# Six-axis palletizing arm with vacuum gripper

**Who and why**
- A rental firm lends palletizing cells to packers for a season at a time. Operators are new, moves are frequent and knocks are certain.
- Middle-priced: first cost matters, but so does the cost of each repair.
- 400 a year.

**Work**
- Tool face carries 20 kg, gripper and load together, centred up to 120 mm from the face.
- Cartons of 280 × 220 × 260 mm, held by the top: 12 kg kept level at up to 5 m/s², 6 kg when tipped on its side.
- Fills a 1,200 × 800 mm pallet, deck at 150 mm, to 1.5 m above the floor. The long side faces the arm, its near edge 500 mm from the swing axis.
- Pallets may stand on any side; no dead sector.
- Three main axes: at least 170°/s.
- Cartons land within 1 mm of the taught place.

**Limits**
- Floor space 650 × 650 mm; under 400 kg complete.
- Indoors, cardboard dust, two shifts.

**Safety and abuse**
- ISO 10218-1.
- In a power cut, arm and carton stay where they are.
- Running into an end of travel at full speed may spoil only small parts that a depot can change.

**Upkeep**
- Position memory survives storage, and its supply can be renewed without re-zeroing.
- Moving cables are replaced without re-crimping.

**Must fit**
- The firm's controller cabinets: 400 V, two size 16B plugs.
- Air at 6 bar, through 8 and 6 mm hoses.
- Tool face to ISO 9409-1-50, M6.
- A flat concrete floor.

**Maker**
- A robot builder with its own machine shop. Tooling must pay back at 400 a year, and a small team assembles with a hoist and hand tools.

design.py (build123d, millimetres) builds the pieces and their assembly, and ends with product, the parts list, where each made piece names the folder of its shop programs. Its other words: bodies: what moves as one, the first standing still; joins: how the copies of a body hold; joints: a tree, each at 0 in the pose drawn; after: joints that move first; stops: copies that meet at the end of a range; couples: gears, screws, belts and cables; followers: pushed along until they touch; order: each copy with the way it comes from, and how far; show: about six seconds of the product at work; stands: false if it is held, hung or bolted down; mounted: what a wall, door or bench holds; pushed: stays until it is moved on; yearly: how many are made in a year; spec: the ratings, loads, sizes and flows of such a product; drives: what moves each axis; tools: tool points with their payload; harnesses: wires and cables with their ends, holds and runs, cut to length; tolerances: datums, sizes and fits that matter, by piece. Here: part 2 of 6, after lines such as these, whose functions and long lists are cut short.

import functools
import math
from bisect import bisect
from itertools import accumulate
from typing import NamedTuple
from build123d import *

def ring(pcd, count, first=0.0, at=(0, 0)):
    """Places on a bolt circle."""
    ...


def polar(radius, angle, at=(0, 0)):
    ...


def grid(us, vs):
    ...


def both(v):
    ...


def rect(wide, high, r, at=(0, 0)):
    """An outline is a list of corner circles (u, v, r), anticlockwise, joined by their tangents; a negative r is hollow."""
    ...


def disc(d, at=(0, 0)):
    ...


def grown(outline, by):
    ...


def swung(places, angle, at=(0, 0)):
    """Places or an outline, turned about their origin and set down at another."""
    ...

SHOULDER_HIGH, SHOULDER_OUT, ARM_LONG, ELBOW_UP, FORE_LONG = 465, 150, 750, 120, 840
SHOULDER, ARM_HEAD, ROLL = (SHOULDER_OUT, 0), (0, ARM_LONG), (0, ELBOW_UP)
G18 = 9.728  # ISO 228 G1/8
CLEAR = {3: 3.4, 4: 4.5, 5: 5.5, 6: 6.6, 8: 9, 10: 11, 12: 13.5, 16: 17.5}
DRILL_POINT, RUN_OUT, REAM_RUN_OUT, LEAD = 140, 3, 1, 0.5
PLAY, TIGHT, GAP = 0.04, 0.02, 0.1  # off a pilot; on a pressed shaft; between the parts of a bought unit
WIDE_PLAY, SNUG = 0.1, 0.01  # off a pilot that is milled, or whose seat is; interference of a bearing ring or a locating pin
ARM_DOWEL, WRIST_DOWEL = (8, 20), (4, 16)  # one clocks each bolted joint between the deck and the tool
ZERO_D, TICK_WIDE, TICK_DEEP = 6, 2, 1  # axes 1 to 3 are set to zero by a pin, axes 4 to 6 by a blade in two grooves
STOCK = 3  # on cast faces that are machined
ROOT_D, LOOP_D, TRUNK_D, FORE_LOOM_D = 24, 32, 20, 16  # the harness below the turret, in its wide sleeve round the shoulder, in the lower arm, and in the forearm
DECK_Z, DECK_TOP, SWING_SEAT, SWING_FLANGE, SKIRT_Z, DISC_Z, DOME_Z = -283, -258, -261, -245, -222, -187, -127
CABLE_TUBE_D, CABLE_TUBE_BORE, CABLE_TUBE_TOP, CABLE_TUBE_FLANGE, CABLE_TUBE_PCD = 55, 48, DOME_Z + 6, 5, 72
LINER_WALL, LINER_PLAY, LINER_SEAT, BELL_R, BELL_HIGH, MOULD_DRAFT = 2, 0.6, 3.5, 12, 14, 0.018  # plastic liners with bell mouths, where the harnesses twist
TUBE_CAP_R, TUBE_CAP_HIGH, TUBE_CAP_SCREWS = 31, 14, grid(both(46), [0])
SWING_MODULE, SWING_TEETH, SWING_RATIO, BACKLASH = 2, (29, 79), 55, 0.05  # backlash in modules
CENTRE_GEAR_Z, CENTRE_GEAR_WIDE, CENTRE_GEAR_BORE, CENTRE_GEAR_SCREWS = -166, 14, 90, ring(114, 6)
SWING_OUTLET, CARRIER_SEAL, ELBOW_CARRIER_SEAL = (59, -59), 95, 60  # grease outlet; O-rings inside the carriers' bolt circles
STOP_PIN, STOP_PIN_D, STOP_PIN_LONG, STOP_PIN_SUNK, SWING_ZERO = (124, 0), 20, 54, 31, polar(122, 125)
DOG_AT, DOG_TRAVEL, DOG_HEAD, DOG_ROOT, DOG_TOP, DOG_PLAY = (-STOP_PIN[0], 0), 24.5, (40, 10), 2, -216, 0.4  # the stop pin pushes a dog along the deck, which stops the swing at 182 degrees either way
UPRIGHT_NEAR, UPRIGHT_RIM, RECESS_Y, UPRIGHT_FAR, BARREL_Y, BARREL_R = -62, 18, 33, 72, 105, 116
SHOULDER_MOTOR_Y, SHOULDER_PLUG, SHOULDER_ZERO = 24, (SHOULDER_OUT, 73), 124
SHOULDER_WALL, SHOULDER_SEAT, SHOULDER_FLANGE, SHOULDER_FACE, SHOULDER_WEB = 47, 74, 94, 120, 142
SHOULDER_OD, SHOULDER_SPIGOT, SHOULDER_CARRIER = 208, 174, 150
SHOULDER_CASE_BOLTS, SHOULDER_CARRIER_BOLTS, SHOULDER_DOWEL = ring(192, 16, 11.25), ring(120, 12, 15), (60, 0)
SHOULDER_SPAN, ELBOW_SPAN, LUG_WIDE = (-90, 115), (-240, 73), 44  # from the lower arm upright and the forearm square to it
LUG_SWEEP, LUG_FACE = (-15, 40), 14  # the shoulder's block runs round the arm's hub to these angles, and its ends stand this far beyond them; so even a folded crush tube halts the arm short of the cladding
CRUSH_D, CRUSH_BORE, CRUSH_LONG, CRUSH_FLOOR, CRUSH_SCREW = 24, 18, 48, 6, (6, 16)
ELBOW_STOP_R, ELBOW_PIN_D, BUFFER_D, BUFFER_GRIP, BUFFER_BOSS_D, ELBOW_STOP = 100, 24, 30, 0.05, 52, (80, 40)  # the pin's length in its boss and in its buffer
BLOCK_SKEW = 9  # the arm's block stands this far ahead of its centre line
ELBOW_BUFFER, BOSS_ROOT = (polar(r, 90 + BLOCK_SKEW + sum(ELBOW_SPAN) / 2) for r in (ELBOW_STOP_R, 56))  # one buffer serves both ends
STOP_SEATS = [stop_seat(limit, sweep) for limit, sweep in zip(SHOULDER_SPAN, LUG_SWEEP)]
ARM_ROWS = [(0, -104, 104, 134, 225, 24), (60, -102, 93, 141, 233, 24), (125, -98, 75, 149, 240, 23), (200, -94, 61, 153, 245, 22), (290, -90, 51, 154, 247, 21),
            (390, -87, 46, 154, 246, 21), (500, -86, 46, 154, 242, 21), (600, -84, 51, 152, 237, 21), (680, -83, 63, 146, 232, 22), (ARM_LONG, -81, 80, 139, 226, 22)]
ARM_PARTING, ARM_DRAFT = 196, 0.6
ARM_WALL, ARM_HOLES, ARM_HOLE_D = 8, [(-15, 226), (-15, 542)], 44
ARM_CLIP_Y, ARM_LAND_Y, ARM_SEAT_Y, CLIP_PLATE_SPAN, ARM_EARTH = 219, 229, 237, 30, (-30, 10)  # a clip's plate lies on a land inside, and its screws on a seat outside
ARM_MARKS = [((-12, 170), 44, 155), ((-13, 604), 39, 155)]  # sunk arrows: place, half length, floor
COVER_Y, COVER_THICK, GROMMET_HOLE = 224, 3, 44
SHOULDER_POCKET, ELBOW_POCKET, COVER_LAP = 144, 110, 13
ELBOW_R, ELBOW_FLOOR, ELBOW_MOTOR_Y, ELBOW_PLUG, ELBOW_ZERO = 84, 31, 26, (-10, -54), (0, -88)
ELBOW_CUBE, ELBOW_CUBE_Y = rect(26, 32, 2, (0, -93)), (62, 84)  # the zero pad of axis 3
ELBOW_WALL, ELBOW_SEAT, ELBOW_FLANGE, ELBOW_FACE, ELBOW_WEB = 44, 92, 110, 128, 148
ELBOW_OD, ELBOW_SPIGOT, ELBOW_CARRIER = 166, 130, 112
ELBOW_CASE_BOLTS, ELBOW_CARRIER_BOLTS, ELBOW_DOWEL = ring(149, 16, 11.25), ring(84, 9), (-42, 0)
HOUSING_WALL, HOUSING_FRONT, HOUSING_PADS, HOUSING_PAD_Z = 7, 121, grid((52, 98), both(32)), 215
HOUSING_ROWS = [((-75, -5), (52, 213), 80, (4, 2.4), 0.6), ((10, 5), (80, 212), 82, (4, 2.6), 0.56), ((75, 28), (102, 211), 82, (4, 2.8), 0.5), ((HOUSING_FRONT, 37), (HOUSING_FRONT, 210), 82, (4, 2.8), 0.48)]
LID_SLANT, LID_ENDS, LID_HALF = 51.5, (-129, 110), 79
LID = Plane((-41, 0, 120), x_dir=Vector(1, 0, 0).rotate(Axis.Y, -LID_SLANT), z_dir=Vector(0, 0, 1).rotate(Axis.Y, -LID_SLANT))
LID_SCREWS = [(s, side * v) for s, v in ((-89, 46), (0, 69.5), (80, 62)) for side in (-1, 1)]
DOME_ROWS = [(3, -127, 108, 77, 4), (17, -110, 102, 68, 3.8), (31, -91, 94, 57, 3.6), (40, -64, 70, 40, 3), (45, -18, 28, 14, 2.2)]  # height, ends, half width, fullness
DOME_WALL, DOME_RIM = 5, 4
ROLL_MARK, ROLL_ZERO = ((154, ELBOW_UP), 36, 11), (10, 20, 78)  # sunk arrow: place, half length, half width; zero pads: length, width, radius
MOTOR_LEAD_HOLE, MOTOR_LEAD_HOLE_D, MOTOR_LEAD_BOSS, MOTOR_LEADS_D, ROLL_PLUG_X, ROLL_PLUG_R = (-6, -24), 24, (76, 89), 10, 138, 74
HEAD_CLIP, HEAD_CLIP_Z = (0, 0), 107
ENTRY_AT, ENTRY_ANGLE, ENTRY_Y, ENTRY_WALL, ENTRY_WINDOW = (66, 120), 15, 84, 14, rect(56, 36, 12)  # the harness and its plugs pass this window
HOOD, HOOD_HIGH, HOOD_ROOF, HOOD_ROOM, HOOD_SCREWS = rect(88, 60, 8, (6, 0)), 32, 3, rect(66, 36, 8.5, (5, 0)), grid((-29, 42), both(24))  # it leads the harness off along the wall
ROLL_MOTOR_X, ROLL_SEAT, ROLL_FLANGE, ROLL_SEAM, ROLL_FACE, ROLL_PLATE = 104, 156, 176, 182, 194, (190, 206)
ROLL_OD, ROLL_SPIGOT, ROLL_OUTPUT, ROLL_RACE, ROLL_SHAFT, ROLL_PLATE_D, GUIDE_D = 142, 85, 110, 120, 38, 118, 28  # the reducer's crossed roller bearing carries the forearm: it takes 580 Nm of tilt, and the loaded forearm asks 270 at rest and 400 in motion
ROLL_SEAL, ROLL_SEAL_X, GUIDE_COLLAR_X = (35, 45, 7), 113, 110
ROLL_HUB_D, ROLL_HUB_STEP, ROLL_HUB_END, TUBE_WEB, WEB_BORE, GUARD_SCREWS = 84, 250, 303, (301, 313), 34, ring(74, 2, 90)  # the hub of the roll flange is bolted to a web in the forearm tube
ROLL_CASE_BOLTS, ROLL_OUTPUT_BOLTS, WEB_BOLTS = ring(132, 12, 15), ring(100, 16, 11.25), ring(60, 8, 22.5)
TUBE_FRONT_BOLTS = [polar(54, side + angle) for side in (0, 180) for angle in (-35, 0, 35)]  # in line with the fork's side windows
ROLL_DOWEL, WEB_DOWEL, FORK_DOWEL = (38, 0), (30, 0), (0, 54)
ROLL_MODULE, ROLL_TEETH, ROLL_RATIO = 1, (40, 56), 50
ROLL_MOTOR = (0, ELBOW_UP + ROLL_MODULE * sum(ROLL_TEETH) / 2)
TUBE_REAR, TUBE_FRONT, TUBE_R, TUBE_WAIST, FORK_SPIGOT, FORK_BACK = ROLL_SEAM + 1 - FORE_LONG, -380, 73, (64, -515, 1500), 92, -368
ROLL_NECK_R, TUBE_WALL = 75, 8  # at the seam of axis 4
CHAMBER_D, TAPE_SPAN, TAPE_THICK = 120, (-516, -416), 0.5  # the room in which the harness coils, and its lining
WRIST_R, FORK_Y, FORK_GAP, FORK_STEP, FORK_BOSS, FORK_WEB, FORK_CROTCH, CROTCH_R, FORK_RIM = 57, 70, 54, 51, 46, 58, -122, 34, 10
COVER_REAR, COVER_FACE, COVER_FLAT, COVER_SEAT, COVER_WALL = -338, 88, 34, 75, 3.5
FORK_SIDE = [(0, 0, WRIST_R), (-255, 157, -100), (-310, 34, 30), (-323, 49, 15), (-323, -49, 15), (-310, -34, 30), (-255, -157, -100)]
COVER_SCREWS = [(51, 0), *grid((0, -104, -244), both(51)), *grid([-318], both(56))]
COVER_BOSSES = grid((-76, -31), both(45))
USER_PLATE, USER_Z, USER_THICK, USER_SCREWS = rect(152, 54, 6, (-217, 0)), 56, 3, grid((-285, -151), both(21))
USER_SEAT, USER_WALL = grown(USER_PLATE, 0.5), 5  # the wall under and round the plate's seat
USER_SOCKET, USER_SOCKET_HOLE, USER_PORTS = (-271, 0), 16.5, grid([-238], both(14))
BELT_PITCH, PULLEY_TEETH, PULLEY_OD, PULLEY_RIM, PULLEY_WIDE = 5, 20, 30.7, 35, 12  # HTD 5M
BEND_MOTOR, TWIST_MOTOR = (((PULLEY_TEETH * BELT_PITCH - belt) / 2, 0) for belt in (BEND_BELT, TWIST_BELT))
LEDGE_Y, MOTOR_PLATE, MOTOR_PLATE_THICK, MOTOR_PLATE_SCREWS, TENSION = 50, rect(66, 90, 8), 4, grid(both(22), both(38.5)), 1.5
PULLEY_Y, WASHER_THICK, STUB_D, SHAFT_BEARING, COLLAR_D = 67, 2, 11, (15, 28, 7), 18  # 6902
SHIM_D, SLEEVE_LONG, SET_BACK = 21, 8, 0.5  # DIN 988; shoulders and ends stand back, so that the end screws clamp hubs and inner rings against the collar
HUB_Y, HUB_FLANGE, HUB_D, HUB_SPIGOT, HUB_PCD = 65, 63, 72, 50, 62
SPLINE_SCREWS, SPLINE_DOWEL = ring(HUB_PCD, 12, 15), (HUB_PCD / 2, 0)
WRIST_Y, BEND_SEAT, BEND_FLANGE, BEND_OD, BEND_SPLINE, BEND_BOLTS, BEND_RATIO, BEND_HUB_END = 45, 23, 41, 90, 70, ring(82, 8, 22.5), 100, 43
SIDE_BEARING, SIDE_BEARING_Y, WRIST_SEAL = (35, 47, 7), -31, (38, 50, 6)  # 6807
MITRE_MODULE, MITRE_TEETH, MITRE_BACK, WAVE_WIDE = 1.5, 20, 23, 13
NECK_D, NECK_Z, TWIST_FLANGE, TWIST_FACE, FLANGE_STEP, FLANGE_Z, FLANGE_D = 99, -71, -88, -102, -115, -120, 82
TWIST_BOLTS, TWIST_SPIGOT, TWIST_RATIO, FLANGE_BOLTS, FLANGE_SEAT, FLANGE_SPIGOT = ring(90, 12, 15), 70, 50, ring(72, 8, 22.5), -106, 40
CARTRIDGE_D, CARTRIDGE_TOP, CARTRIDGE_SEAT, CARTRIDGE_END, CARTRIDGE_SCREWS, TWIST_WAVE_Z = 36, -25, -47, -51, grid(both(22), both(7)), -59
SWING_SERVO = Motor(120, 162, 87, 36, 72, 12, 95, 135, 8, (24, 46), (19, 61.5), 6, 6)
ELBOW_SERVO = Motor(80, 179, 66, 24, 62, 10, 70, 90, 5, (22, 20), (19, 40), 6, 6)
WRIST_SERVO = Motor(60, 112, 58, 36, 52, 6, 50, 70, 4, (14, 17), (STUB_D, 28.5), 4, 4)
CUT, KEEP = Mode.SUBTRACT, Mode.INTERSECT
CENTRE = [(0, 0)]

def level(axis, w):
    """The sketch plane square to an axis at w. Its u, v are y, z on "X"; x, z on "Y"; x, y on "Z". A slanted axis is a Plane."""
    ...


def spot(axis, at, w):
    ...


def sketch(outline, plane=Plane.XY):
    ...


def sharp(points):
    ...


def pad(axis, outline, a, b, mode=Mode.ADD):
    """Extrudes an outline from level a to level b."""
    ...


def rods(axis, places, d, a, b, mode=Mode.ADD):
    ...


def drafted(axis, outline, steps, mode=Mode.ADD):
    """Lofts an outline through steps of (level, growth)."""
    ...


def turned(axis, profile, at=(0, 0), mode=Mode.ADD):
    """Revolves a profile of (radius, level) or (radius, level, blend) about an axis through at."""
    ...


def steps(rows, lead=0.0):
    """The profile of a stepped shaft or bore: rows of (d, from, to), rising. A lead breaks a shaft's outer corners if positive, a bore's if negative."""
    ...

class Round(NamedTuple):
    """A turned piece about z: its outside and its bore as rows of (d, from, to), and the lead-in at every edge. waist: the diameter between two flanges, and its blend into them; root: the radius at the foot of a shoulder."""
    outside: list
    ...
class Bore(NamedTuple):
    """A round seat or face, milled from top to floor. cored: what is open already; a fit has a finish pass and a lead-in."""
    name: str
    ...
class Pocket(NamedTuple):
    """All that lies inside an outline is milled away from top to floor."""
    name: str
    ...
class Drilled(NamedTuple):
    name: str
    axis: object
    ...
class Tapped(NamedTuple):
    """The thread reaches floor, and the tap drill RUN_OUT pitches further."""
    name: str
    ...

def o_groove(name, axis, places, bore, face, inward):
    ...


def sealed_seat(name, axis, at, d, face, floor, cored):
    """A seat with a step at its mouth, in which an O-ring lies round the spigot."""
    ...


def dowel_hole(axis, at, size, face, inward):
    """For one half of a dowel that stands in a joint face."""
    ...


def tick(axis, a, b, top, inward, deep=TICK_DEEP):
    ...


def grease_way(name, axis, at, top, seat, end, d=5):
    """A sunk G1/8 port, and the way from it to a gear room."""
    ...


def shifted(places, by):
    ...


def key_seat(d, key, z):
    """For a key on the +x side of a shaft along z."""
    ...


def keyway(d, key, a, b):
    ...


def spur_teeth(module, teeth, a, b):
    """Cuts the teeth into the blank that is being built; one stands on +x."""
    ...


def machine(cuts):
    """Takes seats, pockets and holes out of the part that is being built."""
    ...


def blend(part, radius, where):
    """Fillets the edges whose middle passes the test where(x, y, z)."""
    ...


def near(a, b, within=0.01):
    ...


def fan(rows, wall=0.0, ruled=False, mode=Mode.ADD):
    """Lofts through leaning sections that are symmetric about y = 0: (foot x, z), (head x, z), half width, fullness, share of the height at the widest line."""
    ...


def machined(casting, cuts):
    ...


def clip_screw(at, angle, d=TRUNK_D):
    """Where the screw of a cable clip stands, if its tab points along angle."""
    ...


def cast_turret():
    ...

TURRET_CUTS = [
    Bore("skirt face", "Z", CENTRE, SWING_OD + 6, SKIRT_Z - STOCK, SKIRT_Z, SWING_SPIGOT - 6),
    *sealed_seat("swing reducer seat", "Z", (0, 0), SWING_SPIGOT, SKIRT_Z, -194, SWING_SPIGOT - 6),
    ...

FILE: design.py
TURRET_THREADS = [Tapped("cap threads", "Z", TUBE_CAP_SCREWS, 4, DOME_Z, DOME_Z - 7.5), *(Tapped("crush tube thread", seat, CENTRE, CRUSH_SCREW[0], 0, CRUSH_FLOOR - CRUSH_SCREW[1] - 2) for seat in STOP_SEATS)]


def make_turret():
    return machined(cast_turret(), TURRET_CUTS + TURRET_THREADS)


def arm_loft(wall=0.0):
    sections = []
    for z, x0, x1, y0, y1, r in ARM_ROWS:
        a, b, c, d = grown(rect(x1 - x0 - 2 * ARM_DRAFT, y1 - y0, r, ((x0 + x1) / 2, (y0 + y1) / 2)), -wall)
        sections.append(sketch([a, (x1 - wall, ARM_PARTING, 0), b, c, (x0 + wall, ARM_PARTING, 0), d], level("Z", z)))
    loft(sections)


def arrow(at, half, high=14):
    """The sunk double arrow in which the pattern carries an axis number."""
    return shifted([(half - 2, 0, 2), (half - high, high - 2, 2), (high - half, high - 2, 2), (2 - half, 0, 2), (high - half, 2 - high, 2), (half - high, 2 - high, 2)], at)


ARM_ENDS = [((0, 0), SHOULDER_POCKET, SHOULDER_WEB), (ARM_HEAD, ELBOW_POCKET, ELBOW_WEB)]
ARM_CLIPS = shifted(ARM_HOLES, (-7, 0))  # the fitter sees and steers them through the holes
CLIP_TAB = clip_screw((0, 0), 0)
CLIP_PLATE_SCREWS = shifted(grid([0], both(CLIP_PLATE_SPAN / 2)), CLIP_TAB)
CLIP_PLATE = [(0, 0, 8), *((*at, 8) for at in CLIP_PLATE_SCREWS)]
SHOULDER_HUB_Y, ELBOW_HUB_Y = BARREL_Y + 2, ELBOW_FLANGE + 8
SHOULDER_LUG = [*swung([(LUG_FACE - 2, 100, 2), (LUG_FACE - 2, 135, 2)], -LUG_SWEEP[1]), (LUG_WIDE / 2 - 2, 134, 2), (2 - LUG_WIDE / 2, 134, 2),
                *swung([(2 - LUG_FACE, 135, 2), (2 - LUG_FACE, 100, 2)], -LUG_SWEEP[0]), (22, 98, 0)]  # its inner side lies within the hub
ARM_LUGS = [((0, SHOULDER_ZERO), SHOULDER_LUG, 110),
            ((0, ARM_LONG + ELBOW_ZERO[1]), swung(rect(LUG_WIDE, 26, 2, (0, -89)), BLOCK_SKEW, ARM_HEAD), 119)]  # stop blocks: zero hole, outline, face
ARM_DOWELS = [(SHOULDER_DOWEL, SHOULDER_FACE), (*shifted([ELBOW_DOWEL], ARM_HEAD), ELBOW_FACE)]


def arm_room():
    with BuildPart() as room:
        arm_loft(ARM_WALL)
        pad("Y", rect(300, ARM_LONG - 70, 1, (0, ARM_LONG / 2 + 5)), ELBOW_WEB + 6, 260, KEEP)
        for at, d, web in ARM_ENDS:
            rods("Y", [at], d + 2 * COVER_LAP + 12, COVER_Y - 14, 260, CUT)
            turned("Y", [(0, web + 2), (d / 2, web + 2, 3), (d / 2, 250), (0, 250)], at)
        rods("Y", ARM_HOLES, ARM_HOLE_D + 20, 150, 169, CUT)
        rods("Y", ARM_HOLES, ARM_HOLE_D, 140, 175)
        for at in ARM_CLIPS:
            pad("Y", shifted(grown(CLIP_PLATE, 6), at), ARM_LAND_Y, 250, CUT)
    return room.part


def cast_lower_arm():
    outer = COVER_Y + COVER_THICK
    with BuildPart() as arm:
        arm_loft()
        turned("Y", [(0, SHOULDER_FACE - STOCK), (70, SHOULDER_FACE - STOCK), (88, SHOULDER_HUB_Y - STOCK), (113, SHOULDER_HUB_Y - STOCK), (106, 140, 60), (106, outer, 24), (0, outer)])
        turned("Y", [(0, ELBOW_FACE - STOCK), (52, ELBOW_FACE - STOCK), (64, ELBOW_HUB_Y - STOCK), (ELBOW_OD / 2, ELBOW_HUB_Y - STOCK), (ELBOW_OD / 2, outer + 1, 22), (0, outer + 1)], ARM_HEAD)
        for _, outline, face in ARM_LUGS:
            pad("Y", outline, face, ARM_PARTING + 4)  # past the parting, so that the end beside the arm leaves the mould
        for at, half, floor in ARM_MARKS:
            pad("Y", arrow(at, half), 140, floor, CUT)
        for at in ARM_CLIPS:
            drafted("Y", [(*screw, 7) for screw in shifted(CLIP_PLATE_SCREWS, at)], [(ARM_SEAT_Y, 0), (250, 2)], CUT)
        add(arm_room(), mode=CUT)
    return arm.part


def cover_screws(pocket, at=(0, 0)):
    return ring(pocket + COVER_LAP, 6, 0, at)


ARM_CLIP_HOLES = Drilled("clip plate holes", "Y", [screw for at in ARM_CLIPS for screw in shifted(CLIP_PLATE_SCREWS, at)], CLEAR[6], ARM_SEAT_Y, ARM_LAND_Y - 1)
ARM_CUTS = [
    Bore("shoulder hub face", "Y", CENTRE, 232, SHOULDER_HUB_Y - STOCK, SHOULDER_HUB_Y, 160),
    Bore("shoulder case room", "Y", CENTRE, SHOULDER_SPIGOT + 6, SHOULDER_HUB_Y, SHOULDER_FACE - 5, 136),
    Bore("shoulder carrier seat", "Y", CENTRE, SHOULDER_CARRIER, SHOULDER_FACE - 5, SHOULDER_FACE, 0, True),
    o_groove("shoulder carrier", "Y", CENTRE, CARRIER_SEAL, SHOULDER_FACE, 1),
    Bore("elbow hub face", "Y", [ARM_HEAD], ELBOW_OD + 6, ELBOW_HUB_Y - STOCK, ELBOW_HUB_Y, 116),
    Bore("elbow case room", "Y", [ARM_HEAD], ELBOW_SPIGOT + 4, ELBOW_HUB_Y, ELBOW_FACE - 5, 100),
    Bore("elbow carrier seat", "Y", [ARM_HEAD], ELBOW_CARRIER, ELBOW_FACE - 5, ELBOW_FACE, 0, True),
    o_groove("elbow carrier", "Y", [ARM_HEAD], ELBOW_CARRIER_SEAL, ELBOW_FACE, 1),
    Drilled("shoulder bolt holes", "Y", SHOULDER_CARRIER_BOLTS, CLEAR[10], SHOULDER_FACE, SHOULDER_WEB + 3),
    Drilled("elbow bolt holes", "Y", shifted(ELBOW_CARRIER_BOLTS, ARM_HEAD), CLEAR[10], ELBOW_FACE, ELBOW_WEB + 3),
    *(dowel_hole("Y", at, ARM_DOWEL, face, 1) for at, face in ARM_DOWELS),
    *(Drilled("zero hole", "Y", [at], ZERO_D, face, face + 16, True) for at, _, face in ARM_LUGS),
    *(cut for at, d, web in ARM_ENDS for cut in (
        Bore("cover seat", "Y", [at], d + 2 * COVER_LAP + 1.5, 238, COVER_Y, d),
        Bore("bolt face", "Y", [at], d - 6, web + 2, web),
        Tapped("grease outlet", "Y", [at], G18, web, web - 24),
        Tapped("cover threads", "Y", cover_screws(d, at), 4, COVER_Y, COVER_Y - 8.5))),
    Tapped("earth thread", "Y", [ARM_EARTH], 6, SHOULDER_WEB, SHOULDER_WEB - 9),
]


def make_lower_arm():
    return machined(cast_lower_arm(), [ARM_CLIP_HOLES, *ARM_CUTS])


def lid_row(high, rear, front, half, n=4):
    """A section that lies parallel to the seat of the domed cover."""
    foot, head = spot(LID, (rear, 0), high), spot(LID, (front, 0), high)
    return ((foot.X, foot.Z), (head.X, head.Z), half, (n, 2.1), 0.62)


def lid_rim(high, inset=0):
    return lid_row(high, LID_ENDS[0] + inset, LID_ENDS[1] - inset, LID_HALF - inset)


def motor_recess(wall, mode):
    turned("Y", [(0, ELBOW_FLOOR + wall), (74 + wall, ELBOW_FLOOR + wall, 5), (86 + wall, -95), (0, -95)], mode=mode)


HEAD_CLIP_SCREW = clip_screw(HEAD_CLIP, 90, FORE_LOOM_D)
ENTRY_PAD, ELBOW_BOSS_END = swung(HOOD, ENTRY_ANGLE, ENTRY_AT), ELBOW_SEAT - ELBOW_STOP[0] - 10


def elbow_room():
    with BuildPart() as room:
        fan([lid_rim(-4, 3), *HOUSING_ROWS], HOUSING_WALL)
        fan([lid_rim(4, 4), lid_rim(-5, 4)], HOUSING_WALL, True)
        pad("X", rect(64, 64, 11, ROLL_MOTOR), 0, ROLL_MOTOR_X)
        pad("Y", [(-190, 76, 0), (30, 76, 0), (60, 50, 0), (ROLL_MOTOR_X - 1, 55, 5), (ROLL_MOTOR_X + 4, 276, 0), (-190, 276, 0)], -90, 90, KEEP)
        pad("Y", ENTRY_PAD, ENTRY_Y - ENTRY_WALL, ENTRY_Y, CUT)
        motor_recess(HOUSING_WALL, CUT)
        rods("Y", CENTRE, 2 * ELBOW_R - 6, 0, 95, CUT)
        for s, v in LID_SCREWS:
            pad(LID, [(s, v, 7), (1.1 * s, 1.2 * v, 9)], -15, 10, CUT)
        for pair in (HOUSING_PADS[:2], HOUSING_PADS[2:]):
            pad("Z", [(*at, 7) for at in pair], HOUSING_PAD_Z - 15, HOUSING_PAD_Z, CUT)
        pad("Y", rect(18, 40, 2, (HEAD_CLIP[0], HEAD_CLIP_Z - 20)), HEAD_CLIP[1] - 2, HEAD_CLIP_SCREW[1] + 9, CUT)
        pad("X", rect(66, 110, 8, (0, ELBOW_UP + 36)), ROLL_MOTOR_X - 2, HOUSING_FRONT, CUT)
        for a, b in ((160, 200), (222, 258), (282, 318), (340, 380)):  # pockets round the gear room of axis 4
            pad("X", [(*polar(52, angle, ROLL), 9) for angle in (a + 3, b - 3)], 100, ROLL_PLUG_X - 9)
    return room.part


def roll_mark():
    (x, z), half, wide = ROLL_MARK
    with BuildPart() as mark:
        pad("Y", [(v, u, r) for u, v, r in arrow((z, x), half, wide)][::-1], -50, -90)
        turned("X", [(0, 110), (ROLL_NECK_R, 110), (ROLL_NECK_R - 1, ROLL_SEAM), (0, ROLL_SEAM)], ROLL, CUT)
    return mark.part


def zero_pad(seam, z, hand):
    """It lies on one side of the seam of axis 4, and has stock on its end."""
    long, wide, r = ROLL_ZERO
    pad("Y", rect(long + STOCK, wide, 2, (seam + hand * (long - STOCK) / 2, z)), 3 - ROLL_NECK_R, -r)


def roll_tick(seam, z, hand):
    long, _, r = ROLL_ZERO
    return tick("Y", (seam - hand * (STOCK + 1), z), (seam + hand * (long + 1), z), -r, 1)


def cast_elbow_housing():
    seat, seam = ELBOW_SEAT + STOCK, ROLL_SEAM + STOCK
    with BuildPart() as housing:
        fan([lid_rim(-2, 3), *HOUSING_ROWS])
        blend(housing, 5, lambda x, y, z: near(x, HOUSING_FRONT))
        fan([lid_rim(-6), lid_rim(2)], ruled=True)
        turned("Y", [(0, -4), (ELBOW_R + 2, -4, 3), (ELBOW_R - 1, seat), (0, seat)])
        turned("X", [(0, 110), (ROLL_NECK_R + 3, 110), (ROLL_NECK_R, seam), (0, seam)], ROLL)
        add(roll_mark(), mode=CUT)
        rods("Z", HOUSING_PADS, 20, 195, HOUSING_PAD_Z)
        pad("Y", ENTRY_PAD, ENTRY_Y - ENTRY_WALL, ENTRY_Y + 2)
        drafted("Y", [(*ELBOW_BUFFER, BUFFER_BOSS_D / 2), (*BOSS_ROOT, BUFFER_BOSS_D / 2 + 4)], [(ELBOW_BOSS_END, -6), (56, 0), (seat, 0)])
        pad("Y", rect(62, 42, 4, (77, 59)), 30, ENTRY_Y - 4)  # a web ties the boss to the body
        zero_pad(ROLL_SEAM, ELBOW_UP, -1)
        pad("Y", ELBOW_CUBE, *ELBOW_CUBE_Y)
        motor_recess(0, CUT)
        pad("Y", rect(82, 82, 8), ELBOW_FLOOR, ELBOW_MOTOR_Y - 2)
        add(elbow_room(), mode=CUT)
        rods("Z", [MOTOR_LEAD_HOLE], MOTOR_LEAD_HOLE_D + 10, *MOTOR_LEAD_BOSS)
        rods("Z", [MOTOR_LEAD_HOLE], MOTOR_LEAD_HOLE_D + 10, 60, MOTOR_LEAD_BOSS[0], CUT)
        rods("X", [ROLL_MOTOR], 46, ROLL_MOTOR_X - 3, 140, CUT)
        turned("Y", [(0, 20), (22, 20), (22, ELBOW_WALL), (68, ELBOW_WALL, 5), (68, 62, 3), (ELBOW_SPIGOT / 2 - STOCK, 70), (ELBOW_SPIGOT / 2 - STOCK, seat), (0, seat)], mode=CUT)
        turned("X", [(0, 122), (29, 122, 3), (29, ROLL_SEAT - 6), (39, ROLL_SEAT - 6), (39, ROLL_SEAT + STOCK), (ROLL_OD / 2 - 4, ROLL_SEAT + STOCK, 3), (ROLL_OD / 2 - STOCK, seam), (0, seam)], ROLL, CUT)
    return housing.part


ROLL_MOTOR_THREADS = Tapped("roll motor threads", "X", WRIST_SERVO.bolts(ROLL_MOTOR), 4, ROLL_MOTOR_X, ROLL_MOTOR_X + 7.5)
HEAD_CLIP_THREAD = Tapped("clip thread", "Z", [HEAD_CLIP_SCREW], 6, HEAD_CLIP_Z, HEAD_CLIP_Z - 11)
MOTOR_LEAD_WAY = Drilled("grommet hole", "Z", [MOTOR_LEAD_HOLE], MOTOR_LEAD_HOLE_D, MOTOR_LEAD_BOSS[1], MOTOR_LEAD_BOSS[0] - 1)
ROLL_ROOM_X = ROLL_SEAL_X + ROLL_SEAL[2]
ELBOW_CUTS = [
    Pocket("reducer face", "Y", [(0, 0, ELBOW_R + 2), (*ELBOW_BUFFER, BUFFER_BOSS_D / 2 + 10)], ELBOW_SEAT + STOCK, ELBOW_SEAT),
    *sealed_seat("elbow reducer seat", "Y", (0, 0), ELBOW_SPIGOT, ELBOW_SEAT, 63, ELBOW_SPIGOT - 6),
    Drilled("buffer pin hole", "Y", [ELBOW_BUFFER], ELBOW_PIN_D, ELBOW_SEAT, ELBOW_SEAT - ELBOW_STOP[0], True),
    Drilled("zero hole", "Y", [ELBOW_ZERO], ZERO_D, ELBOW_CUBE_Y[1], ELBOW_CUBE_Y[0] - 1, True),
    Pocket("hood seat", "Y", swung(grown(HOOD, 3), ENTRY_ANGLE, ENTRY_AT), ENTRY_Y + 2, ENTRY_Y),
    Pocket("harness window", "Y", swung(ENTRY_WINDOW, ENTRY_ANGLE, ENTRY_AT), ENTRY_Y, ENTRY_Y - ENTRY_WALL - 1, 18),
    Tapped("hood threads", "Y", swung(HOOD_SCREWS, ENTRY_ANGLE, ENTRY_AT), 4, ENTRY_Y, ENTRY_Y - 9.5),
    *grease_way("roll grease inlet", "Y", (ROLL_PLUG_X, ELBOW_UP), ROLL_NECK_R + 3, ROLL_PLUG_R, 28),
    Pocket("elbow motor face", "Y", rect(88, 88, 10.5), ELBOW_MOTOR_Y - 2, ELBOW_MOTOR_Y),
    *sealed_seat("elbow motor pilot", "Y", (0, 0), ELBOW_SERVO.pilot, ELBOW_MOTOR_Y, ELBOW_MOTOR_Y + 5, 44),
    Tapped("elbow motor threads", "Y", ELBOW_SERVO.bolts(), 5, ELBOW_MOTOR_Y, ELBOW_MOTOR_Y + 11.5),
    Drilled("knock-out hole", "Y", [ELBOW_BUFFER], 10, ELBOW_BOSS_END, ELBOW_SEAT - ELBOW_STOP[0]),
    Bore("plug seat", "Y", [ELBOW_PLUG], 17, ELBOW_FLOOR, ELBOW_FLOOR + 3),
    Tapped("grease port", "Y", [ELBOW_PLUG], G18, ELBOW_FLOOR + 3, ELBOW_WALL + 2),
    Tapped("elbow case threads", "Y", ELBOW_CASE_BOLTS, 6, ELBOW_SEAT, ELBOW_SEAT - 14),
    roll_tick(ROLL_SEAM, ELBOW_UP, -1),
    Bore("roll seam", "X", [ROLL], 2 * ROLL_NECK_R + 12, ROLL_SEAM + STOCK, ROLL_SEAM, ROLL_OD - 8),
    Bore("roll reducer room", "X", [ROLL], ROLL_OD + 0.6, ROLL_SEAM, ROLL_SEAT + STOCK, ROLL_OD - 14),
    Bore("roll reducer face", "X", [ROLL], ROLL_OD + 0.6, ROLL_SEAT + STOCK, ROLL_SEAT, 78),
    Bore("roll reducer seat", "X", [ROLL], ROLL_SPIGOT, ROLL_SEAT, ROLL_SEAT - 9, 58, True),
    Bore("roll wheel room", "X", [ROLL], 64, ROLL_SEAT - 9, ROLL_ROOM_X),
    Bore("roll seal seat", "X", [ROLL], ROLL_SEAL[1], ROLL_ROOM_X, ROLL_SEAL_X, 0, True),
    Bore("collar room", "X", [ROLL], ROLL_SEAL[0] + 3, ROLL_SEAL_X, GUIDE_COLLAR_X),
    Bore("guide tube seat", "X", [ROLL], GUIDE_D, GUIDE_COLLAR_X, ROLL_MOTOR_X - 3, 0, True),
    Tapped("roll case threads", "X", shifted(ROLL_CASE_BOLTS, ROLL), 5, ROLL_SEAT, ROLL_SEAT - 11),
    Pocket("cover face", LID, rect(262, 180, 40, (-10, 0)), 2, 0),
    Tapped("cover threads", LID, LID_SCREWS, 4, 0, -9.5),
    Pocket("roll motor face", "X", rect(63, 63, 10.5, ROLL_MOTOR), ROLL_MOTOR_X - 2, ROLL_MOTOR_X),
    Bore("roll motor pilot", "X", [ROLL_MOTOR], WRIST_SERVO.pilot, ROLL_MOTOR_X, ROLL_MOTOR_X + 5, 46, True),
    Tapped("accessory threads", "Z", HOUSING_PADS, 6, HOUSING_PAD_Z, HOUSING_PAD_Z - 8),
    *grease_way("roll grease outlet", "Z", (ROLL_PLUG_X, 0), ELBOW_UP - ROLL_NECK_R - 3, ELBOW_UP - ROLL_PLUG_R, ELBOW_UP - 28, 8),
]


def make_elbow_housing():
    return machined(cast_elbow_housing(), [*ELBOW_CUTS, ROLL_MOTOR_THREADS, HEAD_CLIP_THREAD, MOTOR_LEAD_WAY])


def dome_room():
    with BuildPart() as room:
        fan([lid_row(high - DOME_WALL - 0.5, rear + 5, front - 5, half - 5, n) for high, rear, front, half, n in DOME_ROWS])
        rods(LID, LID_SCREWS, 16, -4, 30, CUT)
    return room.part


def cast_dome():
    with BuildPart() as dome:
        fan([lid_rim(-2), lid_rim(DOME_RIM + 1, 0.3)], ruled=True)
        fan([lid_row(*row) for row in DOME_ROWS])
        add(dome_room(), mode=CUT)
    with BuildPart() as flat:
        add(LID.location.inverse() * dome.part)
    return flat.part


DOME_CUTS = [
    Pocket("sealing face", "Z", rect(262, 180, 40, (-10, 0)), -2, 0),
    Bore("screw seats", "Z", LID_SCREWS, 8.5, 28, DOME_RIM),
    Drilled("screw holes", "Z", LID_SCREWS, CLEAR[4], DOME_RIM, -0.1),
]


def make_dome():
    return machined(cast_dome(), DOME_CUTS)


WEB_REAR, WEB_FRONT, WEB_SEAT = (x - FORE_LONG for x in (*TUBE_WEB, ROLL_HUB_END))
TUBE_BORE = [(ROLL_HUB_D, WEB_REAR - STOCK, WEB_SEAT), (WEB_BORE, WEB_SEAT, WEB_FRONT), (FORK_SPIGOT, WEB_FRONT, TUBE_FRONT)]


def cast_forearm_tube():
    rear, front, web = TUBE_REAR - STOCK, TUBE_FRONT + STOCK, WEB_BORE / 2 - STOCK
    with BuildPart() as tube:
        turned("X", [(ROLL_NECK_R, rear), TUBE_WAIST, (TUBE_R - 1, front), (FORK_SPIGOT / 2 - STOCK, front), (FORK_SPIGOT / 2 - STOCK, front - 28, 3), (CHAMBER_D / 2, front - 33, 6),
                     (CHAMBER_D / 2, WEB_FRONT + STOCK, 7), (web, WEB_FRONT + STOCK), (web, WEB_REAR - STOCK), (CHAMBER_D / 2 - 2, WEB_REAR - STOCK, 5), (ROLL_NECK_R - TUBE_WALL, rear)])
        zero_pad(TUBE_REAR, 0, 1)
    return tube.part


TUBE_FACES = [Bore("end face", "X", CENTRE, 2 * ROLL_NECK_R + 12, end + out * STOCK, end) for end, out in ((TUBE_REAR, -1), (TUBE_FRONT, 1))]

WEB_HOLES = [Drilled("web screw holes", "X", WEB_BOLTS, CLEAR[8], WEB_FRONT, WEB_REAR), Drilled("web dowel hole", "X", [WEB_DOWEL], WRIST_DOWEL[0], WEB_FRONT, WEB_REAR, True),
             Tapped("liner threads", "X", GUARD_SCREWS, 4, WEB_FRONT, WEB_REAR)]
TUBE_CUTS = [Tapped("front threads", "X", TUBE_FRONT_BOLTS, 8, TUBE_FRONT, TUBE_FRONT - 20), dowel_hole("X", FORK_DOWEL, ARM_DOWEL, TUBE_FRONT, -1), roll_tick(TUBE_REAR, 0, 1)]


def bored_forearm_tube():
    with BuildPart() as tube:
        add(cast_forearm_tube())
        machine(TUBE_FACES)
        turned("X", [(0, TUBE_REAR), *steps(TUBE_BORE, -LEAD), (0, TUBE_FRONT)], mode=CUT)
    return tube.part


def make_forearm_tube():
    return machined(bored_forearm_tube(), WEB_HOLES + TUBE_CUTS)


BRIDGE_X, BRIDGE_Z, BRIDGE_BAR = -338, -20, 8  # the harness is tied to it
WRIST_MOTORS = [(BEND_MOTOR, 1), (TWIST_MOTOR, -1)]


def fork_room():
    side = grown(FORK_SIDE, -FORK_RIM)
    with BuildPart() as room:
        pad("Y", side, -FORK_Y - 5, FORK_Y + 5)
        pad("Z", rect(300, 2 * FORK_WEB + 4, CROTCH_R + 6, (FORK_CROTCH - 6 + 150, 0)), -60, 60, CUT)
        pad("X", rect(96, 2 * WRIST_R - 12, 5), -330, FORK_CROTCH - 7)
        turned("X", [(0, FORK_BACK), (65, FORK_BACK, 3), (66, -330, 60), (44, -255), (0, -255)])
        for at, hand in WRIST_MOTORS:
            for u, v in shifted(MOTOR_PLATE_SCREWS, at):
                pad("Y", rect(16, 22, 5, (u, math.copysign(44, v))), hand * (LEDGE_Y - 10), hand * (LEDGE_Y + 2), CUT)
        pad("Z", grown(USER_SEAT, USER_WALL), USER_Z - USER_WALL, 70, CUT)
        for pair in (USER_SCREWS[:2], USER_SCREWS[2:]):
            pad("Z", [(*at, 5) for at in pair], USER_Z - 12, 70, CUT)
        pad("Z", [(USER_SOCKET[0] - 2, 0, 13), (USER_PORTS[0][0] - 14, -14, 10), (USER_PORTS[0][0] + 4, -14, 10), (USER_PORTS[0][0] + 4, 14, 10), (USER_PORTS[0][0] - 14, 14, 10)], 40, 80)
        for hand in (-1, 1):
            rods("Y", COVER_SCREWS[-2:], 11, hand * (FORK_Y - 14), hand * (FORK_Y + 5), CUT)
        pad("Y", rect(24 + 2 * BRIDGE_BAR, 60, 8, (BRIDGE_X, BRIDGE_Z - 30)), *both(BRIDGE_BAR / 2), CUT)
        pad("Y", rect(24, 30, 4, (BRIDGE_X, BRIDGE_Z - BRIDGE_BAR - 15)), *both(BRIDGE_BAR / 2))
    return room.part


def cast_fork():
    rear, wide = TUBE_FRONT - 4 - 2, FORK_Y + 2
    with BuildPart() as fork:
        turned("X", [(0, rear), (TUBE_R - 1.5, rear), (TUBE_R + 3, -330, 100), (52, -250), (0, -250)])
        pad("Z", sharp([(COVER_REAR, -wide), (0, -wide), (0, wide), (COVER_REAR, wide), (COVER_REAR - 1, 90), (rear, 90), (rear, -90), (COVER_REAR - 1, -90)]), -90, 90, KEEP)
        pad("Y", FORK_SIDE, -wide, wide)
        loft([sketch([(y, -z, 3), (y, z, 3), (far, high, 3), (-far, high, 3), (-y, z, 3), (-y, -z, 3), (-far, -high, 3), (far, -high, 3)], level("X", x))
              for x, y, z, far, high in ((TUBE_FRONT + 2, 63, 24, 46, 48), *((COVER_REAR + x, COVER_FACE - 3, COVER_FLAT - 2, FORK_Y - 1, 54) for x in both(9)))], ruled=True)  # ramps up to the covers
        for hand in (-1, 1):
            pad("Y", rect(200, 200, 1, (COVER_REAR + 101, 0)), hand * wide, hand * 100, CUT)
        pad("Z", rect(300, 2 * FORK_GAP, CROTCH_R, (FORK_CROTCH + 150, 0)), -60, 60, CUT)
        for hand in (-1, 1):
            pad("Y", [(0, 0, WRIST_R), (-62, WRIST_R, 0), (-62, -WRIST_R, 0)], hand * FORK_GAP, hand * FORK_STEP)
            rods("Y", CENTRE, 2 * WRIST_R, hand * FORK_STEP, hand * (FORK_BOSS - 2))
        pad("Z", USER_PLATE, 50, USER_Z + 2)
        rods("Y", CENTRE, HUB_SPIGOT - 2 * STOCK, -wide, wide, CUT)
        rods("X", CENTRE, FORK_SPIGOT - 14, rear, FORK_BACK, CUT)
        add(fork_room(), mode=CUT)
    return fork.part


FORK_CUTS = [
    *(Pocket("cover step", "Y", rect(30, 160, 11, (COVER_REAR - 0.6 + 15, 0)), hand * (COVER_FACE + 2), hand * (FORK_Y + 1)) for hand in (1, -1)),
    *(Pocket("cover face", "Y", rect(410, 160, 11, (COVER_REAR - 0.4 + 205, 0)), hand * (FORK_Y + 2), hand * FORK_Y) for hand in (1, -1)),
    *(Pocket("motor ledges", "Y", rect(69, 93, 6.5, at), hand * (LEDGE_Y + 2), hand * LEDGE_Y, 18) for at, hand in WRIST_MOTORS),
    *(Bore("hub face", "Y", CENTRE, HUB_D + 4, hand * (FORK_WEB + 2), hand * FORK_WEB) for hand in (1, -1)),
    *(Bore("hub seat", "Y", CENTRE, HUB_SPIGOT, hand * FORK_WEB, hand * (FORK_BOSS - 3), HUB_SPIGOT - 6, True) for hand in (1, -1)),
    *(Tapped("cover threads", "Y", COVER_SCREWS, 4, hand * FORK_Y, hand * (FORK_Y - 8.5)) for hand in (1, -1)),
    *(Tapped("motor plate threads", "Y", shifted(MOTOR_PLATE_SCREWS, at), 4, hand * LEDGE_Y, hand * (LEDGE_Y - 11.5)) for at, hand in WRIST_MOTORS),
    Drilled("spline screw holes", "Y", SPLINE_SCREWS, CLEAR[3], FORK_WEB, FORK_BOSS - 3),
    Drilled("spline dowel hole", "Y", [SPLINE_DOWEL], WRIST_DOWEL[0], FORK_WEB, FORK_BOSS - 3, True),
    Tapped("twist hub threads", "Y", ring(HUB_PCD, 6), 3, -FORK_WEB, 8 - FORK_WEB),
    *(Pocket("inner cheeks", "Z", rect(150, 2 * FORK_BOSS, 10.5), hand * WRIST_R, -hand, 2) for hand in (1, -1)),
    Pocket("user plate seat", "Z", USER_SEAT, 67, USER_Z),
    Tapped("user plate threads", "Z", USER_SCREWS, 4, USER_Z, USER_Z - 6.5),
    tick("Z", (0, 1 - FORK_BOSS), (0, -FORK_GAP), WRIST_R, -1),
    Bore("spigot face", "X", CENTRE, 2 * TUBE_R + 6, TUBE_FRONT - 6, TUBE_FRONT - 4, FORK_SPIGOT - 14),
    Bore("tube face", "X", CENTRE, 2 * TUBE_R + 6, TUBE_FRONT - 4, TUBE_FRONT, fit=True, spigot=FORK_SPIGOT - WIDE_PLAY),
    Drilled("tube screw holes", "X", TUBE_FRONT_BOLTS, CLEAR[8], TUBE_FRONT, FORK_BACK + 1),
    Drilled("tube dowel hole", "X", [FORK_DOWEL], ARM_DOWEL[0], TUBE_FRONT, FORK_BACK + 1, True),
]


def make_fork():
    return machined(cast_fork(), FORK_CUTS)


def cover_crown(wall, mode):
    """The bevelled crown of a side cover, or with a wall the room under it."""
    top = [(0, 0, COVER_FLAT), (COVER_REAR - 60, 0, COVER_FLAT)]
    drafted("Y", top, [(FORK_Y - 5, 46 - wall * 2.3), (COVER_FACE - wall, -wall * 0.3)], mode)


def cover_room():
    with BuildPart() as room:
        drafted("Y", grown(FORK_SIDE, -6), [(FORK_Y - 3, 0), (COVER_FACE, -1)])
        cover_crown(COVER_WALL, KEEP)
        rods("Y", COVER_SCREWS + COVER_BOSSES, 15, FORK_Y - 3, COVER_FACE, CUT)
    return room.part


def cast_side_cover():
    with BuildPart() as cover:
        drafted("Y", FORK_SIDE, [(FORK_Y - 2, 0), (COVER_FACE + 1, -0.6)])
        cover_crown(0, KEEP)
        for at in COVER_BOSSES:
            turned("Y", [(0, COVER_SEAT), (6.5, COVER_SEAT), (5.5, COVER_FACE - 1, 1), (0, COVER_FACE - 1)], at)
        add(cover_room(), mode=CUT)
    return cover.part


SIDE_COVER_CUTS = [
    Pocket("sealing face", "Y", rect(420, 150, 26, (-140, 0)), FORK_Y - 2, FORK_Y),
    Bore("screw seats", "Y", COVER_SCREWS, 8, COVER_FACE - 4, COVER_SEAT),
    Drilled("screw holes", "Y", COVER_SCREWS, CLEAR[4], COVER_SEAT, FORK_Y - 0.1),
    Tapped("accessory threads", "Y", COVER_BOSSES, 4, COVER_FACE - 1, COVER_FACE - 9),
]


def make_side_cover():
    return machined(cast_side_cover(), SIDE_COVER_CUTS)


WRIST_PLUG, BEND_ZERO_Y = (-12, 15), -39


def cast_wrist_body():
    side, end = WRIST_Y + 2, NECK_Z - 2
    with BuildPart() as wrist:
        rods("Y", CENTRE, 2 * WRIST_R, -side, side)
        turned("Z", [(0, end), (NECK_D / 2, end), (NECK_D / 2, -20), (0, -20)])
        drafted("X", rect(8, 20, 3, (BEND_ZERO_Y, 0)), [(WRIST_R - 3, 1), (WRIST_R + 1.5, 0)])  # zero pad
        turned("Y", [(0, -60), (19, -60), (19, BEND_SEAT + 2), (BEND_OD / 2 - 2, BEND_SEAT + 2, 3), (BEND_OD / 2 - 2, 60), (0, 60)], mode=CUT)
        turned("Z", [(0, end), (TWIST_SPIGOT / 2 - 2, end), (TWIST_SPIGOT / 2 - 2, -58, 3), (15, -58), (15, 0), (0, 0)], mode=CUT)
    return wrist.part


WRIST_CUTS = [
    Bore("reducer side", "Y", CENTRE, 2 * WRIST_R + 4, NECK_D / 2, WRIST_Y, BEND_OD - 4),
    Bore("flexspline seat", "Y", CENTRE, BEND_OD, WRIST_Y, BEND_SEAT, 38, True),
    Tapped("flexspline threads", "Y", BEND_BOLTS, 3, BEND_SEAT, BEND_SEAT - 8),
    Bore("bearing side", "Y", CENTRE, 2 * WRIST_R + 4, -NECK_D / 2, -WRIST_Y, 38),
    Bore("seal seat", "Y", CENTRE, WRIST_SEAL[1], -WRIST_Y, WRIST_SEAL[2] - WRIST_Y, 38, True),
    Bore("side bearing seat", "Y", CENTRE, SIDE_BEARING[1] - SNUG, WRIST_SEAL[2] - WRIST_Y, SIDE_BEARING_Y, 38, True),
    Bore("inner ring relief", "Y", CENTRE, SIDE_BEARING[1] - 4, SIDE_BEARING_Y, SIDE_BEARING_Y + 2, 38),
    Bore("neck face", "Z", CENTRE, NECK_D + 6, NECK_Z - 2, NECK_Z, TWIST_SPIGOT - 4),
    *sealed_seat("twist reducer seat", "Z", (0, 0), TWIST_SPIGOT, NECK_Z, -56, 30),
    Bore("cartridge face", "Z", CENTRE, 57, -56, CARTRIDGE_SEAT, 30),
    Bore("cartridge seat", "Z", CENTRE, CARTRIDGE_D, CARTRIDGE_SEAT, -6, 30, True),
    Tapped("cartridge threads", "Z", CARTRIDGE_SCREWS, 3, CARTRIDGE_SEAT, CARTRIDGE_SEAT + 7),
    Tapped("twist case threads", "Z", TWIST_BOLTS, 4, NECK_Z, NECK_Z + 9.2),
    *grease_way("grease inlet", "X", WRIST_PLUG, WRIST_R, WRIST_R - 6, 8),
    tick("X", (BEND_ZERO_Y - 6, 0), (BEND_ZERO_Y + 6, 0), WRIST_R + 1.5, -1),
    *grease_way("grease outlet", "X", WRIST_PLUG, -WRIST_R, 6 - WRIST_R, -8),
    tick("X", (0, NECK_Z - 1), (0, NECK_Z + 10), -NECK_D / 2, 1),
]


def make_wrist_body():
    return machined(cast_wrist_body(), WRIST_CUTS)


# ---------------------------------------------------------------- turned pieces and gears
def round_piece(shape, cuts=()):
    with BuildPart() as piece:
        turned("Z", shape.profile())
        machine(cuts)
    return piece.part


def tip_d(module, teeth):
    return module * (teeth + 2)


def gear(blank, module, teeth, key=0, cuts=()):
    """The input gears run fast and carry little: 500 MPa on the flanks at the peak, where quenched and tempered 42CrMo4 bears 700. Their teeth are cut last, so no heat warps them."""
    (_, a, b), (bore, _, _) = blank.outside[0], blank.bore[0]
    with BuildPart() as wheel:
        turned("Z", [(tip_d(module, teeth) / 2 + 1, a), (tip_d(module, teeth) / 2 + 1, b), *steps(blank.bore, -blank.lead)[::-1]])
        spur_teeth(module, teeth, a, b)
        if key:
            keyway(bore, key, a, b)
        machine(cuts)
    return wheel.part


CABLE_TUBE_FOOT, CABLE_TUBE_RIM, CABLE_TUBE_SCREWS, LINER_SCREWS = DECK_Z - CABLE_TUBE_FLANGE, 86, ring(CABLE_TUBE_PCD, 4, 45), ring(CABLE_TUBE_PCD, 2, 90)
CABLE_TUBE = Round([(CABLE_TUBE_RIM, CABLE_TUBE_FOOT, DECK_Z), (CABLE_TUBE_D - PLAY, DECK_Z, CABLE_TUBE_TOP)], [(CABLE_TUBE_BORE, CABLE_TUBE_FOOT, CABLE_TUBE_TOP)], 1)
CABLE_TUBE_CUTS = [Drilled("screw holes", "Z", CABLE_TUBE_SCREWS, CLEAR[5], CABLE_TUBE_FOOT, DECK_Z + 1), Tapped("liner threads", "Z", LINER_SCREWS, 4, CABLE_TUBE_FOOT, DECK_Z + 2)]


def make_cable_tube():
    return round_piece(CABLE_TUBE, CABLE_TUBE_CUTS)


def liner(neck, rim, places):
    """A moulded funnel. Its neck, as outer (radius, level), hangs below its seat on z = 0; its bell mouth roofs the screw heads that stand there."""
    mouth, roof, lean = neck[0][0], BELL_HIGH - LINER_WALL, 0.3
    with BuildPart() as funnel:
        turned("Z", [*((r - LINER_WALL, z) for r, z in neck[::-1]), (mouth - LINER_WALL + lean, BELL_HIGH, BELL_R), (rim - lean, BELL_HIGH, 3), (rim, 0), (rim - LINER_WALL, 0),
                     (rim - LINER_WALL - lean, roof, 1), (mouth + lean, roof, BELL_R - LINER_WALL), *neck])
        for at in places:
            drafted("Z", disc(12, at), [(0, 0), (roof + 1, lean)])
            drafted("Z", disc(8.4, at), [(LINER_SEAT, 0), (BELL_HIGH, lean)], CUT)
        rods("Z", places, CLEAR[4], 0, LINER_SEAT, CUT)
    return funnel.part


def make_tube_liner():
    r, long = (CABLE_TUBE_BORE - LINER_PLAY) / 2, CABLE_TUBE_TOP - CABLE_TUBE_FOOT
    return liner([(r, 0), (r - long * MOULD_DRAFT, -long)], CABLE_TUBE_RIM / 2, LINER_SCREWS)


CENTRE_GEAR_TOP = CENTRE_GEAR_Z + CENTRE_GEAR_WIDE
CENTRE_GEAR = Round([(tip_d(SWING_MODULE, SWING_TEETH[1]), CENTRE_GEAR_Z, CENTRE_GEAR_TOP)], [(CENTRE_GEAR_BORE, CENTRE_GEAR_Z, CENTRE_GEAR_TOP)], 0.3)
CENTRE_GEAR_CUTS = [Drilled("screw holes", "Z", CENTRE_GEAR_SCREWS, CLEAR[6], CENTRE_GEAR_TOP, CENTRE_GEAR_Z - 1)]


def make_centre_gear():
    return gear(CENTRE_GEAR, SWING_MODULE, SWING_TEETH[1], cuts=CENTRE_GEAR_CUTS)


def pinion_blank(motor, module, teeth):
    """It stands 0.5 over the end of the shaft, so that the end screw clamps it against the collar."""
    span = (motor.collar[1], motor.stub[1] + 0.5)
    return Round([(tip_d(module, teeth), *span)], [(motor.stub[0], *span)], 0.3)


SWING_PINION, ROLL_PINION = pinion_blank(SWING_SERVO, SWING_MODULE, SWING_TEETH[0]), pinion_blank(WRIST_SERVO, ROLL_MODULE, ROLL_TEETH[0])
ROLL_WHEEL_X = (ROLL_MOTOR_X + WRIST_SERVO.collar[1] + 1, ROLL_MOTOR_X + WRIST_SERVO.collar[1] + 11)
ROLL_WHEEL = Round([(tip_d(ROLL_MODULE, ROLL_TEETH[1]), *ROLL_WHEEL_X)], [(ROLL_SHAFT, *ROLL_WHEEL_X)], 0.3)


def make_swing_pinion():
    return gear(SWING_PINION, SWING_MODULE, SWING_TEETH[0], SWING_SERVO.key)


def make_roll_pinion():
    return gear(ROLL_PINION, ROLL_MODULE, ROLL_TEETH[0], WRIST_SERVO.key)


def make_roll_wheel():
    return gear(ROLL_WHEEL, ROLL_MODULE, ROLL_TEETH[1])


STOP_PIN_SHAPE = Round([(STOP_PIN_D - PLAY, DISC_Z - 1 - STOP_PIN_LONG, DISC_Z - 1 + STOP_PIN_SUNK)], [], 1)
SWING_DOG = Round([(DOG_HEAD[0], DECK_Z, DECK_Z + DOG_HEAD[1]), (STOP_PIN_D, DECK_Z + DOG_HEAD[1], DOG_TOP)], root=DOG_ROOT)  # its head is shut in between deck and base
ELBOW_PIN = Round([(ELBOW_PIN_D + 2 * TIGHT, 0, sum(ELBOW_STOP))], [], 1)
CRUSH_TUBE = Round([(CRUSH_D, 0, CRUSH_LONG)], [], 0.3)
CRUSH_TUBE_CUTS = [Bore("bore", "Z", CENTRE, CRUSH_BORE, CRUSH_LONG, CRUSH_FLOOR), Bore("screw hole", "Z", CENTRE, CLEAR[CRUSH_SCREW[0]], CRUSH_FLOOR, -2)]


def make_stop_pin():
    return round_piece(STOP_PIN_SHAPE)


def make_elbow_buffer_pin():
    return round_piece(ELBOW_PIN)


def make_swing_dog():
    return round_piece(SWING_DOG)


def make_crush_tube():
    return round_piece(CRUSH_TUBE, CRUSH_TUBE_CUTS)


GUIDE_SPAN, GUIDE_BARB = (ROLL_MOTOR_X - 6, ROLL_FACE + 10), 0.35
GUIDE_TUBE = Round([(GUIDE_D + 2 * GUIDE_BARB, GUIDE_SPAN[0], GUIDE_COLLAR_X), (GUIDE_D + 6, GUIDE_COLLAR_X, GUIDE_COLLAR_X + 2), (GUIDE_D, GUIDE_COLLAR_X + 2, GUIDE_SPAN[1])], [(GUIDE_D - 4, *GUIDE_SPAN)])
GUIDE_SEAT = (GUIDE_D + 4 * TIGHT, ROLL_MOTOR_X - 2.5, GUIDE_COLLAR_X)  # sunk between the barb and the collar


def make_guide_tube():
    d, a, b = GUIDE_SEAT
    return round_piece(GUIDE_TUBE, [Bore("seat", "Z", CENTRE, GUIDE_D + 2, a, b, spigot=d)])


ROLL_FLANGE_SHAPE = Round([(ROLL_PLATE_D, *ROLL_PLATE), (ROLL_HUB_D - WIDE_PLAY, ROLL_PLATE[1], ROLL_HUB_END)],
                          [(ROLL_OUTPUT + WIDE_PLAY - PLAY, ROLL_PLATE[0], ROLL_FACE), (GUIDE_D + 1, ROLL_FACE, ROLL_HUB_STEP), (WEB_BORE, ROLL_HUB_STEP, ROLL_HUB_END)])
ROLL_FLANGE_CUTS = [Drilled("output screw holes", "Z", ROLL_OUTPUT_BOLTS, CLEAR[5], ROLL_FACE, ROLL_PLATE[1] + 1), dowel_hole("Z", ROLL_DOWEL, WRIST_DOWEL, ROLL_FACE, 1),
                    Tapped("web threads", "Z", WEB_BOLTS, 8, ROLL_HUB_END, ROLL_HUB_END - 22), dowel_hole("Z", WEB_DOWEL, WRIST_DOWEL, ROLL_HUB_END, -1)]


def make_roll_flange():
    return round_piece(ROLL_FLANGE_SHAPE, ROLL_FLANGE_CUTS)


def make_web_liner():
    """It takes the harness on from the guide tube through the roll flange and the web."""
    r, waist, (web, step, tip) = (WEB_BORE - LINER_PLAY) / 2, (GUIDE_D + LINER_PLAY) / 2, (x - TUBE_WEB[1] for x in (TUBE_WEB[0], ROLL_HUB_STEP + 1, GUIDE_SPAN[1] + 1))
    return liner([(r, 0), (r + web * MOULD_DRAFT, web), (waist, step), (waist + (tip - step) * MOULD_DRAFT, tip)], FORK_SPIGOT / 2 - 2, GUARD_SCREWS)


def wrist_shaft(start, collar, end):
    """A keyed stub beyond each shoulder, two bearing seats, and a collar between these."""
    stub, long, a, b = STUB_D - TIGHT, PULLEY_WIDE - SET_BACK, start + SET_BACK, end - SET_BACK
    shape = Round([(stub, start - long, a), (SHAFT_SEAT, a, collar[0]), (COLLAR_D, *collar), (SHAFT_SEAT, collar[1], b), (stub, b, end + long)], [], 0.3)
    return shape, [cut for shoulder, out in ((start, -1), (end, 1)) for cut in (key_seat(STUB_D, 4, shoulder + out * long / 2), Tapped("end thread", "Z", CENTRE, 4, shoulder + out * long, shoulder + out * 2.5))]


RACE, SHAFT_SEAT = SHAFT_BEARING[2], SHAFT_BEARING[0] + SNUG
SHAFT_SLEEVE = Round([(COLLAR_D, 0, SLEEVE_LONG)], [(SHAFT_BEARING[0] + GAP, 0, SLEEVE_LONG)], 0.3)
BEND_SHAFT = wrist_shaft(BEND_HUB_END - 1, (BEND_HUB_END + RACE, HUB_Y - RACE), PULLEY_Y)
CROSS_SHAFT = wrist_shaft(MITRE_BACK, (RACE - SIDE_BEARING_Y, HUB_Y - RACE), PULLEY_Y)
TWIST_SHAFT = wrist_shaft(TWIST_WAVE_Z, (CARTRIDGE_END + RACE, CARTRIDGE_TOP - RACE), -MITRE_BACK)


def make_shaft_sleeve():
    return round_piece(SHAFT_SLEEVE)


def make_bend_shaft():
    return round_piece(*BEND_SHAFT)


def make_cross_shaft():
    return round_piece(*CROSS_SHAFT)


def make_twist_shaft():
    return round_piece(*TWIST_SHAFT)
